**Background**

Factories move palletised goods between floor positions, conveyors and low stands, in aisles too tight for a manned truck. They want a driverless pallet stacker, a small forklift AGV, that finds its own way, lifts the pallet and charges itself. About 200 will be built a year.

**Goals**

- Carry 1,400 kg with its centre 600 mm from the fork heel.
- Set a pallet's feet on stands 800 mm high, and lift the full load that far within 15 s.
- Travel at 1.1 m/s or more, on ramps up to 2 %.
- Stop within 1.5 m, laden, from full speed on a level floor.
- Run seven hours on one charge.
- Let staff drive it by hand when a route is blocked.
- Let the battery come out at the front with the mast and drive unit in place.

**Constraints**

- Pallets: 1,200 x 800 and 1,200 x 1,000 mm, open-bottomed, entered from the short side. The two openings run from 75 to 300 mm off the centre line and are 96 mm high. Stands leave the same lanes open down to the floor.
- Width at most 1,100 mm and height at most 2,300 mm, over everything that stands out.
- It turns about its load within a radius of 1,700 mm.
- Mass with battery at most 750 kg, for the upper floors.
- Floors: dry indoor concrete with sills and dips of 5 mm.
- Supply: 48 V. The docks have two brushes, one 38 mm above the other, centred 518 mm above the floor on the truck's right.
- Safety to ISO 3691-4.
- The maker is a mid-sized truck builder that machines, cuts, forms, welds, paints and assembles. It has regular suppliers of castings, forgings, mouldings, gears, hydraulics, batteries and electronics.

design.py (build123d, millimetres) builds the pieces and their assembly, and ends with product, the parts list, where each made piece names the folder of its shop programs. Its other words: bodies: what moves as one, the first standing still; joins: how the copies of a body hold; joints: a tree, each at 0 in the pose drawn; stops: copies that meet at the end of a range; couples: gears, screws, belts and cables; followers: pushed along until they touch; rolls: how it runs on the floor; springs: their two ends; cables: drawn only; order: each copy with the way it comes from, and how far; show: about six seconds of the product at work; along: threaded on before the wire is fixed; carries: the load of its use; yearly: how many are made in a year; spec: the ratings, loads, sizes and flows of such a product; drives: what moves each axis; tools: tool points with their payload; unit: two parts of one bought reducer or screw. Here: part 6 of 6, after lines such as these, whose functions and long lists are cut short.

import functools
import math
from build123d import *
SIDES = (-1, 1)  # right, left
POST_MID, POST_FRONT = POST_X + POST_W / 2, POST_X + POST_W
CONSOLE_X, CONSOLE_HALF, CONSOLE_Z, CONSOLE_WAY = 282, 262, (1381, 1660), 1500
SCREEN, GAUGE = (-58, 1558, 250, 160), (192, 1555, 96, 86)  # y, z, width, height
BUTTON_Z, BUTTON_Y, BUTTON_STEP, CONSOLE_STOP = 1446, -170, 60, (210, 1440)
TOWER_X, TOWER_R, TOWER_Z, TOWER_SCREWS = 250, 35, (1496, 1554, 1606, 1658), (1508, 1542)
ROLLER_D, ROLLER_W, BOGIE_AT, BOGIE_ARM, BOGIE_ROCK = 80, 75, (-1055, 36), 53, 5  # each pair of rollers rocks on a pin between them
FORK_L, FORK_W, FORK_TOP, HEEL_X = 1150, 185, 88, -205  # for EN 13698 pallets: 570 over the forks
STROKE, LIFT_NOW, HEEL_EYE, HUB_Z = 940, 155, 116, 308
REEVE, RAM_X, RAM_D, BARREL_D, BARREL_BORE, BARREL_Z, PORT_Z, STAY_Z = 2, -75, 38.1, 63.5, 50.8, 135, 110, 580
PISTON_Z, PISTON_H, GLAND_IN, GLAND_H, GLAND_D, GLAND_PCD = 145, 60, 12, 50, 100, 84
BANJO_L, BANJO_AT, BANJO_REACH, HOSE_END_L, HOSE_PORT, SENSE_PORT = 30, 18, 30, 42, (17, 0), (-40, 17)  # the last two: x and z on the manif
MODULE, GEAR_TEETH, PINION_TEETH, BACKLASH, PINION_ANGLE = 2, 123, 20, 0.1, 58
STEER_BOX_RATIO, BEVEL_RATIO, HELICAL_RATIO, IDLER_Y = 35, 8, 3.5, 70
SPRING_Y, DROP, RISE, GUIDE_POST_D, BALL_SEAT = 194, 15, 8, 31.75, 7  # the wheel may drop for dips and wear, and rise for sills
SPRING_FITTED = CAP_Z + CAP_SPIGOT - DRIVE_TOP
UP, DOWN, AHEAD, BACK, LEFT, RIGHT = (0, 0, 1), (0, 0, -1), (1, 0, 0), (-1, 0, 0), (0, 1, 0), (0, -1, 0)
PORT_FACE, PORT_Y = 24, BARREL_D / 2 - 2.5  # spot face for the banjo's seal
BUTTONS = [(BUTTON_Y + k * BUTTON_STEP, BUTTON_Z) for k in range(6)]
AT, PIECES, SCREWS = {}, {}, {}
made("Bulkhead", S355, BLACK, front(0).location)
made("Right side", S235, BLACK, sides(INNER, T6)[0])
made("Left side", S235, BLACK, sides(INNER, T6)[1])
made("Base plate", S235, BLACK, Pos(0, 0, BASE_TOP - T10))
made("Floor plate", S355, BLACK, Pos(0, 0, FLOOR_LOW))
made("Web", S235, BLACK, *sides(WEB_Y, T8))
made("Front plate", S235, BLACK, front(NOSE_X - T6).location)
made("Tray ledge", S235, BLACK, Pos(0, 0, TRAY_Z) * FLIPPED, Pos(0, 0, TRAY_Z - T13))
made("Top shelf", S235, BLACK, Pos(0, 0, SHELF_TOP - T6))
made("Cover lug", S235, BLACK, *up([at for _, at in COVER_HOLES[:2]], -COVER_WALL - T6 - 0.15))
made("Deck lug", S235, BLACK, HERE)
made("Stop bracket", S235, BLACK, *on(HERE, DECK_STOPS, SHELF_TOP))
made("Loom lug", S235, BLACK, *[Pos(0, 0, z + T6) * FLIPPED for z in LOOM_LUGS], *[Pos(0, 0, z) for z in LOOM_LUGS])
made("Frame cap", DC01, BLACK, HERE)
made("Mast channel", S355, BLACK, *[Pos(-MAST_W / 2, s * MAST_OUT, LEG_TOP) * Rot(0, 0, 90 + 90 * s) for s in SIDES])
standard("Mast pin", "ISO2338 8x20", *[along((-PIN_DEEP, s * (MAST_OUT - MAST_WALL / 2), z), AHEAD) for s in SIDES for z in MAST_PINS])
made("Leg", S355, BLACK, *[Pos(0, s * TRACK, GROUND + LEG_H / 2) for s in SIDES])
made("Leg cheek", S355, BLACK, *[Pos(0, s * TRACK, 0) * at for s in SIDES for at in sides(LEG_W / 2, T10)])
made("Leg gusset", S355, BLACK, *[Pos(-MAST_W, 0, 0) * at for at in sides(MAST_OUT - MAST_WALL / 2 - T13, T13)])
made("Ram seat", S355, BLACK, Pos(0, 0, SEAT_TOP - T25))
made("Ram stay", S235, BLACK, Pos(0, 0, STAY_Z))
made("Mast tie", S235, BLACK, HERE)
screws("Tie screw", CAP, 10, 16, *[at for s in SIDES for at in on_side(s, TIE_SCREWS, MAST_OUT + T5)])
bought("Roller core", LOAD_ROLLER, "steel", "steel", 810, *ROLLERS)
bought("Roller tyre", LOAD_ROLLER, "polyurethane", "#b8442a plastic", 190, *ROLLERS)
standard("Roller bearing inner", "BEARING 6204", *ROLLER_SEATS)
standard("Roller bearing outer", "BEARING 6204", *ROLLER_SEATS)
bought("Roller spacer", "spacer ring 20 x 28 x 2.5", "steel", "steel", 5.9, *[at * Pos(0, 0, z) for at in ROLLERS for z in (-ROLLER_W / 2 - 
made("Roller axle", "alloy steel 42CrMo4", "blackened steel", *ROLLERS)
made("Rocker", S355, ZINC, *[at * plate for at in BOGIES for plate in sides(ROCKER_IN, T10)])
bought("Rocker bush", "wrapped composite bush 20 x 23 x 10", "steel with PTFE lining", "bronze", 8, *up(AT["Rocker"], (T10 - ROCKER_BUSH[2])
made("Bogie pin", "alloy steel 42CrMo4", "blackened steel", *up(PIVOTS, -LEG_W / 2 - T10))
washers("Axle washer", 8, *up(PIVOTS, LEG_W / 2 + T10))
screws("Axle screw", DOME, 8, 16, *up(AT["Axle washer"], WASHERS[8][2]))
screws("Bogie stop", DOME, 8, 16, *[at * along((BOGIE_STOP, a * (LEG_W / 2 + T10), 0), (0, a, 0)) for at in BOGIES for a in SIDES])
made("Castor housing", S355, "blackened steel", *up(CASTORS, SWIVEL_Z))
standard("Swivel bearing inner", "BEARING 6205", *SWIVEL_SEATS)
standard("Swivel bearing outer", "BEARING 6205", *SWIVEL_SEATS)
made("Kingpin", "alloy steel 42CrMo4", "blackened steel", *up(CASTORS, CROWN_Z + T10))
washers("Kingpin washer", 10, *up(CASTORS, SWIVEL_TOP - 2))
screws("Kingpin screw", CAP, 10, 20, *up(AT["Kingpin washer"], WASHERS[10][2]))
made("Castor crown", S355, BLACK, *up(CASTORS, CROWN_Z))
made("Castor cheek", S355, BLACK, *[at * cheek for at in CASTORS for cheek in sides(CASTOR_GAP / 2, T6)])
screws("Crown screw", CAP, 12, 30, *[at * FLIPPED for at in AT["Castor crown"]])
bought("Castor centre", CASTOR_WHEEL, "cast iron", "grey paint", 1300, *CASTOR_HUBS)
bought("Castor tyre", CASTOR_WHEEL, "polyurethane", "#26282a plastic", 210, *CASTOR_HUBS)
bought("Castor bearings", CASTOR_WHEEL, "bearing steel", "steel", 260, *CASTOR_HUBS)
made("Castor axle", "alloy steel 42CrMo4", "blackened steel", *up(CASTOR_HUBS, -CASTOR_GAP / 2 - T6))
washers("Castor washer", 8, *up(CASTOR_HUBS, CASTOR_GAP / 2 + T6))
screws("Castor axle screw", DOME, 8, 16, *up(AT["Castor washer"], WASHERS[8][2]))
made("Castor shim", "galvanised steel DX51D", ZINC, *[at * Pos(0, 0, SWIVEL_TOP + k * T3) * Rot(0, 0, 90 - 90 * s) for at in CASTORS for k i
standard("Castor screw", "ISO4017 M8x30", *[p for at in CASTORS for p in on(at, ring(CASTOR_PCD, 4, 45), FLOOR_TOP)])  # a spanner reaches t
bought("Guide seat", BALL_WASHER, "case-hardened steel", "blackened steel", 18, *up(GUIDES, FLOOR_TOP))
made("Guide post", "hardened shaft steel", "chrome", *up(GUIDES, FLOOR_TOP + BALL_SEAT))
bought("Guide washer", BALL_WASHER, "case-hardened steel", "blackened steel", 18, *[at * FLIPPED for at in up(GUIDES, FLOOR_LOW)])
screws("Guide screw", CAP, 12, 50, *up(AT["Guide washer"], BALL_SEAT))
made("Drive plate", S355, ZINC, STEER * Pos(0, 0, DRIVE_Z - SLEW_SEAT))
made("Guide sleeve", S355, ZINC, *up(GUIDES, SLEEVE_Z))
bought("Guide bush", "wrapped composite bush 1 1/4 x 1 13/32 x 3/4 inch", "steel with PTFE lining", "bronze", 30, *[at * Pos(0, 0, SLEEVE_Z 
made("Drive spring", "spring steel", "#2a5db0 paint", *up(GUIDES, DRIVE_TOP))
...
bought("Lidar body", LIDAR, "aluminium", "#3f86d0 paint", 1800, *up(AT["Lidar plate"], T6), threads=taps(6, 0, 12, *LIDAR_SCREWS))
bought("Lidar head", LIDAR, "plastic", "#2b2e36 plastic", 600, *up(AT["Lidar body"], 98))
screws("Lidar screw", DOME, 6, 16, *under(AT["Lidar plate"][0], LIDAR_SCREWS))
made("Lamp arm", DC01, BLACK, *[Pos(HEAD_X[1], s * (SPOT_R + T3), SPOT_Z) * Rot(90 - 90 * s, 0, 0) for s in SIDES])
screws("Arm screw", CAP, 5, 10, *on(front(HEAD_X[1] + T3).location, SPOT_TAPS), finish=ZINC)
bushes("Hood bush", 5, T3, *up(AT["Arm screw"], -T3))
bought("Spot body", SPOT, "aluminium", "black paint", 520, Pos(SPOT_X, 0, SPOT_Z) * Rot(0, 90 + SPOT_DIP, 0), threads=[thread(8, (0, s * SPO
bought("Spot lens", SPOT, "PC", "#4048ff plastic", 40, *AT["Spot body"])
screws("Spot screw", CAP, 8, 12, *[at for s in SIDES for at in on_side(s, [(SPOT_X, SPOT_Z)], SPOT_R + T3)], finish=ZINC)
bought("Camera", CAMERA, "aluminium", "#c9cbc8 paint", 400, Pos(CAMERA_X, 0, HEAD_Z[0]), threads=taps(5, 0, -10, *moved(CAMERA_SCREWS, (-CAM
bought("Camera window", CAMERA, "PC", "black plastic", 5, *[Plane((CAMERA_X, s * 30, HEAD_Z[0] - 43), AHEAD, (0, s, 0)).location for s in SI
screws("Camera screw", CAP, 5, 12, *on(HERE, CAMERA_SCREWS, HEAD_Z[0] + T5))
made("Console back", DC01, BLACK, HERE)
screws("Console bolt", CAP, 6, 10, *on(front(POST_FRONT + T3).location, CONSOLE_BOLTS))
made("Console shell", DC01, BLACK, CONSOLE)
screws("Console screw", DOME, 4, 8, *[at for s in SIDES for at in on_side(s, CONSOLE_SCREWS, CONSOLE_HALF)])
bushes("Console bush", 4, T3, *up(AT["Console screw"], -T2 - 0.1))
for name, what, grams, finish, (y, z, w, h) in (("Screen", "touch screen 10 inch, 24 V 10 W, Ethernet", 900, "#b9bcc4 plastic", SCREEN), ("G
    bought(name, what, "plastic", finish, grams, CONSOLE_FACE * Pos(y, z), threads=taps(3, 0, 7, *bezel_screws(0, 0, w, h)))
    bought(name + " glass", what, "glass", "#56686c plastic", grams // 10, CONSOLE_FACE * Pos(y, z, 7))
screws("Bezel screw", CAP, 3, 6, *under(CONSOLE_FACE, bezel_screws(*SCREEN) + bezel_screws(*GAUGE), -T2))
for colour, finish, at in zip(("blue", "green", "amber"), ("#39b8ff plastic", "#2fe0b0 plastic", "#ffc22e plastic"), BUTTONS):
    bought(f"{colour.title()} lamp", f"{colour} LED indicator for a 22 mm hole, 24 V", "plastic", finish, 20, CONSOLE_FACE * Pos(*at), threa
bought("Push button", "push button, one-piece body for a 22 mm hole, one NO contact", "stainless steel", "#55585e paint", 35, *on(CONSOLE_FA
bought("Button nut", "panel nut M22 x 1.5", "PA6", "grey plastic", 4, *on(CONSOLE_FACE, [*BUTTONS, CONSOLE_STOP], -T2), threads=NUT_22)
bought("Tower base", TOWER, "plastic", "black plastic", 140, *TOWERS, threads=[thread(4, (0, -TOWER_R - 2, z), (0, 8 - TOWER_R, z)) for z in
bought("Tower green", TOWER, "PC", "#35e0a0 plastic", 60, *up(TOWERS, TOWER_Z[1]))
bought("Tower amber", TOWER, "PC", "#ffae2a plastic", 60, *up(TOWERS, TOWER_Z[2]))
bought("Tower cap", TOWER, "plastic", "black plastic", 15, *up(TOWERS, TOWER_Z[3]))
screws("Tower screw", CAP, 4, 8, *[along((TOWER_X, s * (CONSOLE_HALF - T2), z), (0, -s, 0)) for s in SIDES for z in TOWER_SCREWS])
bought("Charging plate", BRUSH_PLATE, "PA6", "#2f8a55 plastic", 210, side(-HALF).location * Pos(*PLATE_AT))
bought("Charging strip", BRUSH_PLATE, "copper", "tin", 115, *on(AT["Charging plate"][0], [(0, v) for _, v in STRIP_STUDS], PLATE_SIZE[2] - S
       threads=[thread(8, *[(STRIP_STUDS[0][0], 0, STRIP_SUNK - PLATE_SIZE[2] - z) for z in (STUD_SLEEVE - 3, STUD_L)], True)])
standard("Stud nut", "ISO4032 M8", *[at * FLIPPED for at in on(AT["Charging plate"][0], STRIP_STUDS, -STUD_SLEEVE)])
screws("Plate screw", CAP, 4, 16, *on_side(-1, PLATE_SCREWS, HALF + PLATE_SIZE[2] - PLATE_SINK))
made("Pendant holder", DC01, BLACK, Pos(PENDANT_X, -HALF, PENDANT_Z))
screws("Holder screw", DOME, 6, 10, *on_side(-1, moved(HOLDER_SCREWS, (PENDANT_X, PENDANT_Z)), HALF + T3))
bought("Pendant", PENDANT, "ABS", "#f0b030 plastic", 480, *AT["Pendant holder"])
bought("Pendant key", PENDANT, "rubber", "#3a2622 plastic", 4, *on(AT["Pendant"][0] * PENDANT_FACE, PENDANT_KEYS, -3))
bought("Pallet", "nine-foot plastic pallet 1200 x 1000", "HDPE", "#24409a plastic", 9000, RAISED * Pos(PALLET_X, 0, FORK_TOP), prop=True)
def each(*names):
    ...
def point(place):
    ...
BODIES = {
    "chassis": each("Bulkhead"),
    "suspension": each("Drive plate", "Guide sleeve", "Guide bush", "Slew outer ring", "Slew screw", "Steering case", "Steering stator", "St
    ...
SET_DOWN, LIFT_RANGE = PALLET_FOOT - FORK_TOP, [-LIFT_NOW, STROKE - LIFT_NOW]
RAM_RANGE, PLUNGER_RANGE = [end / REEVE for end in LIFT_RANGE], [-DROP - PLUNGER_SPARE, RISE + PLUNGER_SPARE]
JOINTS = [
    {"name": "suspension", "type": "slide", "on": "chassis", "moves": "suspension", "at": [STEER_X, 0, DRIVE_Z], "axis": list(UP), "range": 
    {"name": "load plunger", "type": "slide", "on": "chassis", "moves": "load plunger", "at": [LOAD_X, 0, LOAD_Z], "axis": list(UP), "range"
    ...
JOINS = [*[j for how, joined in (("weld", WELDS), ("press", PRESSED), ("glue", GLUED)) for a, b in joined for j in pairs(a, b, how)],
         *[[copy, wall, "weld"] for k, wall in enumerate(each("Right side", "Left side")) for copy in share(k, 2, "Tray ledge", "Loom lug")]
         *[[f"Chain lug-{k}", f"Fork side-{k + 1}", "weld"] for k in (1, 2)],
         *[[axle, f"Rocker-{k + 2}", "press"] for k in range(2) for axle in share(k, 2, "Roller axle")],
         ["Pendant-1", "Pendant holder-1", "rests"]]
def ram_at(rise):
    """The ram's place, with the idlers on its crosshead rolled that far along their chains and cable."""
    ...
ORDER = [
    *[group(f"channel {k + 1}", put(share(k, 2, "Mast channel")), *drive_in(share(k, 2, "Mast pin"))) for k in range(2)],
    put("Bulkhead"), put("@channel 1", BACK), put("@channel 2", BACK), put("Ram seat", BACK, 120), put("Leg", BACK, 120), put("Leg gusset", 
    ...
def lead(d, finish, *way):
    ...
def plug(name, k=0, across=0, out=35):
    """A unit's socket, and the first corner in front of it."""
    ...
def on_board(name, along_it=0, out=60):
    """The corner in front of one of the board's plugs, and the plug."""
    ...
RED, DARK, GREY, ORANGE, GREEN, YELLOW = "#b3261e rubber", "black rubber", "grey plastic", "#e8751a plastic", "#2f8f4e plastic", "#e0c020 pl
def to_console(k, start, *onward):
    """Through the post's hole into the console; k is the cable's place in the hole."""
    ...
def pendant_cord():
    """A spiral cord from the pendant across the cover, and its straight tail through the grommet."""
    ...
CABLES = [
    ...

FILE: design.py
    lead(4, GREY, *to_console(0, plug("Vehicle controller", 2, -9, 40), (POST_FRONT + 18, GAUGE[0], GAUGE[1]), (CONSOLE_X - 36, GAUGE[0], GAUGE[1]))),
    lead(4, YELLOW, *to_console(5, plug("Safety controller", 2, 0, 46), (POST_FRONT + 16, *CONSOLE_STOP), (CONSOLE_X - 46, *CONSOLE_STOP))),
    lead(4, GREY, *to_console(4, on_board("J6", 0, 128)[::-1], (POST_FRONT + 18, *BUTTONS[5]), (CONSOLE_X - 42, *BUTTONS[5]))),
    lead(4, GREY, *to_console(3, on_board("J4", 4, 118)[::-1], (POST_FRONT + 18, *BUTTONS[0]), (CONSOLE_X - 42, *BUTTONS[0]))),
    *[lead(4, GREY, *[(x, y + 5 * e, z) for x, (y, z), e in ((CONSOLE_X - 42, a, 1), (CONSOLE_X - 60, a, 1), (CONSOLE_X - 60, b, -1), (CONSOLE_X - 42, b, -1))]) for k in (0, 1, 3, 4) for a, b in [BUTTONS[k:k + 2]]],
    *[lead(4, DARK, *to_console(4 + 2 * s, on_board("J3", 8 + 3 * s, 138)[::-1], (POST_FRONT + 22, s * 205, sum(TOWER_SCREWS) / 2), (TOWER_X, s * 228, sum(TOWER_SCREWS) / 2), (TOWER_X, s * CONSOLE_HALF, sum(TOWER_SCREWS) / 2))) for s in SIDES],
    pendant_cord(),
    lead(3, "#4a3528 rubber", (316, -255, 1282), (324, -218, 1205), (339, -239, 1140), (338, -244, 1067), (334, -288, 984), (334, -282, 916), (338, -224, 820), (338, -227, 741)),
]

product = {
    "name": "Laser-guided narrow-aisle pallet stacker",
    "yearly": 200,
    "pieces": PIECES,
    "bodies": BODIES,
    "joins": JOINS,
    "joints": JOINTS,
    "stops": [{"joint": "ram", "at": RAM_RANGE[0], "between": ["Piston-1", "Ram base-1"]}, {"joint": "ram", "at": RAM_RANGE[1], "between": ["Piston-1", "Gland-1"]},
              *[{"joint": "load plunger", "at": end, "between": ["Load plunger-1", "Load cylinder-1"]} for end in PLUNGER_RANGE],
              {"joint": "suspension", "at": -DROP, "between": ["Guide sleeve-1", "Floor plate-1"]}, {"joint": "suspension", "at": RISE, "between": ["Guide sleeve-1", "Spring cap-1"]},
              *[{"joint": f"bogie {k + 1}", "at": s * BOGIE_ROCK, "between": [f"Rocker-{2 * k + 1}", f"Bogie stop-{2 * k + 1}"]} for k in range(2) for s in SIDES]],
    "couples": [{"follows": "pinion", "drive": "steering", "ratio": -GEAR_TEETH / PINION_TEETH, "between": ["Pinion-1", "Ring gear-1"]},
                {"follows": "steering rotor", "drive": "pinion", "ratio": STEER_BOX_RATIO, "between": ["Steering rotor-1", "Steering output-1"], "unit": True},
                {"follows": "idler", "drive": "traction", "ratio": BEVEL_RATIO, "between": ["Gearbox idler-1", "Gearbox output-1"], "unit": True},
                {"follows": "traction rotor", "drive": "idler", "ratio": -HELICAL_RATIO, "between": ["Gearbox input-1", "Gearbox idler-1"], "unit": True},
                {"follows": "lift", "drive": "ram", "ratio": REEVE, "cable": True},
                *[{"follows": f"mast roller {k + 1}", "drive": "lift", "friction": True, "between": [copy, f"Mast channel-{k // 2 + 1}"]} for k, copy in enumerate(each("Mast roller ring"))]],
    "followers": [{"joint": "load plunger", "between": ["Load plunger-1", "Drive plate-1"], "toward": -1}],
    "springs": [{"copy": copy, "from": ["suspension", point(at)], "to": ["chassis", point(at * Pos(0, 0, SPRING_FITTED))]} for copy, at in zip(each("Drive spring"), AT["Drive spring"])],
    "rolls": {"along": list(AHEAD), "driven_by": "traction",
              "wheels": [["traction", "Drive tyre-1"], *[[f"load roller {k + 1}", c] for k, c in enumerate(each("Roller tyre"))], *[[f"castor wheel {k + 1}", c] for k, c in enumerate(each("Castor tyre"))]]},
    "drives": [  # 5 N m x 28 x 0.9; 1.27 N m x 215.25 x 0.85; 169 and 190 bar on the 50.8 mm piston x 0.97, of which the forks get half, at twice the speed
        {"joint": "traction", "by": ["Traction stator-1", "Traction rotor-1"], "rated": 125, "peak": 310, "speed": 640, "brake": True},
        {"joint": "steering", "by": ["Steering stator-1", "Steering rotor-1"], "rated": 230, "peak": 690, "speed": 84},
        # The lift has no brake: the power unit's check valve holds it
        {"joint": "ram", "by": ["Barrel-1", "Piston-1"], "rated": 33200, "peak": 37400, "speed": 41, "brake": True}],
    "tools": [{"on": "Fork top-1", "at": [HEEL_X - 600, 0, FORK_TOP + LIFT_NOW], "payload_kg": 1400}],
    "carries": [{"on": each("Fork top"), "newtons": 13730}],
    "cables": CABLES,
    "order": ORDER,
    "show": [{"move": ram_at(RAM_RANGE[0] + SET_DOWN / REEVE), "seconds": 0.8}, {"move": {**ram_at(RAM_RANGE[0]), "pallet": SET_DOWN}, "seconds": 0.2},
             {"move": {**ram_at(RAM_RANGE[0] + SET_DOWN / REEVE), "pallet": 0}, "seconds": 0.2}, {"move": ram_at(0), "seconds": 0.8}, {"move": {"traction": 450}, "seconds": 1.6},
             {"move": {"steering": 90}, "seconds": 0.8}, {"move": {"steering": 0}, "seconds": 0.8}, {"move": ram_at(RAM_RANGE[1]), "seconds": 2}],
    "spec": {"grams": 580000, "volts": 48, "watts": 600, "run_hours": 7, "size": [None, None, 2088],
             "flows": [{"of": "oil", "bar": 190, "in": [RAM_X, PORT_Y + BANJO_AT, PORT_Z + BANJO_REACH + HOSE_END_L - 2], "out": [RAM_X, 0, PISTON_Z + LIFT_NOW / REEVE / 2], "bore": 5}]},
}
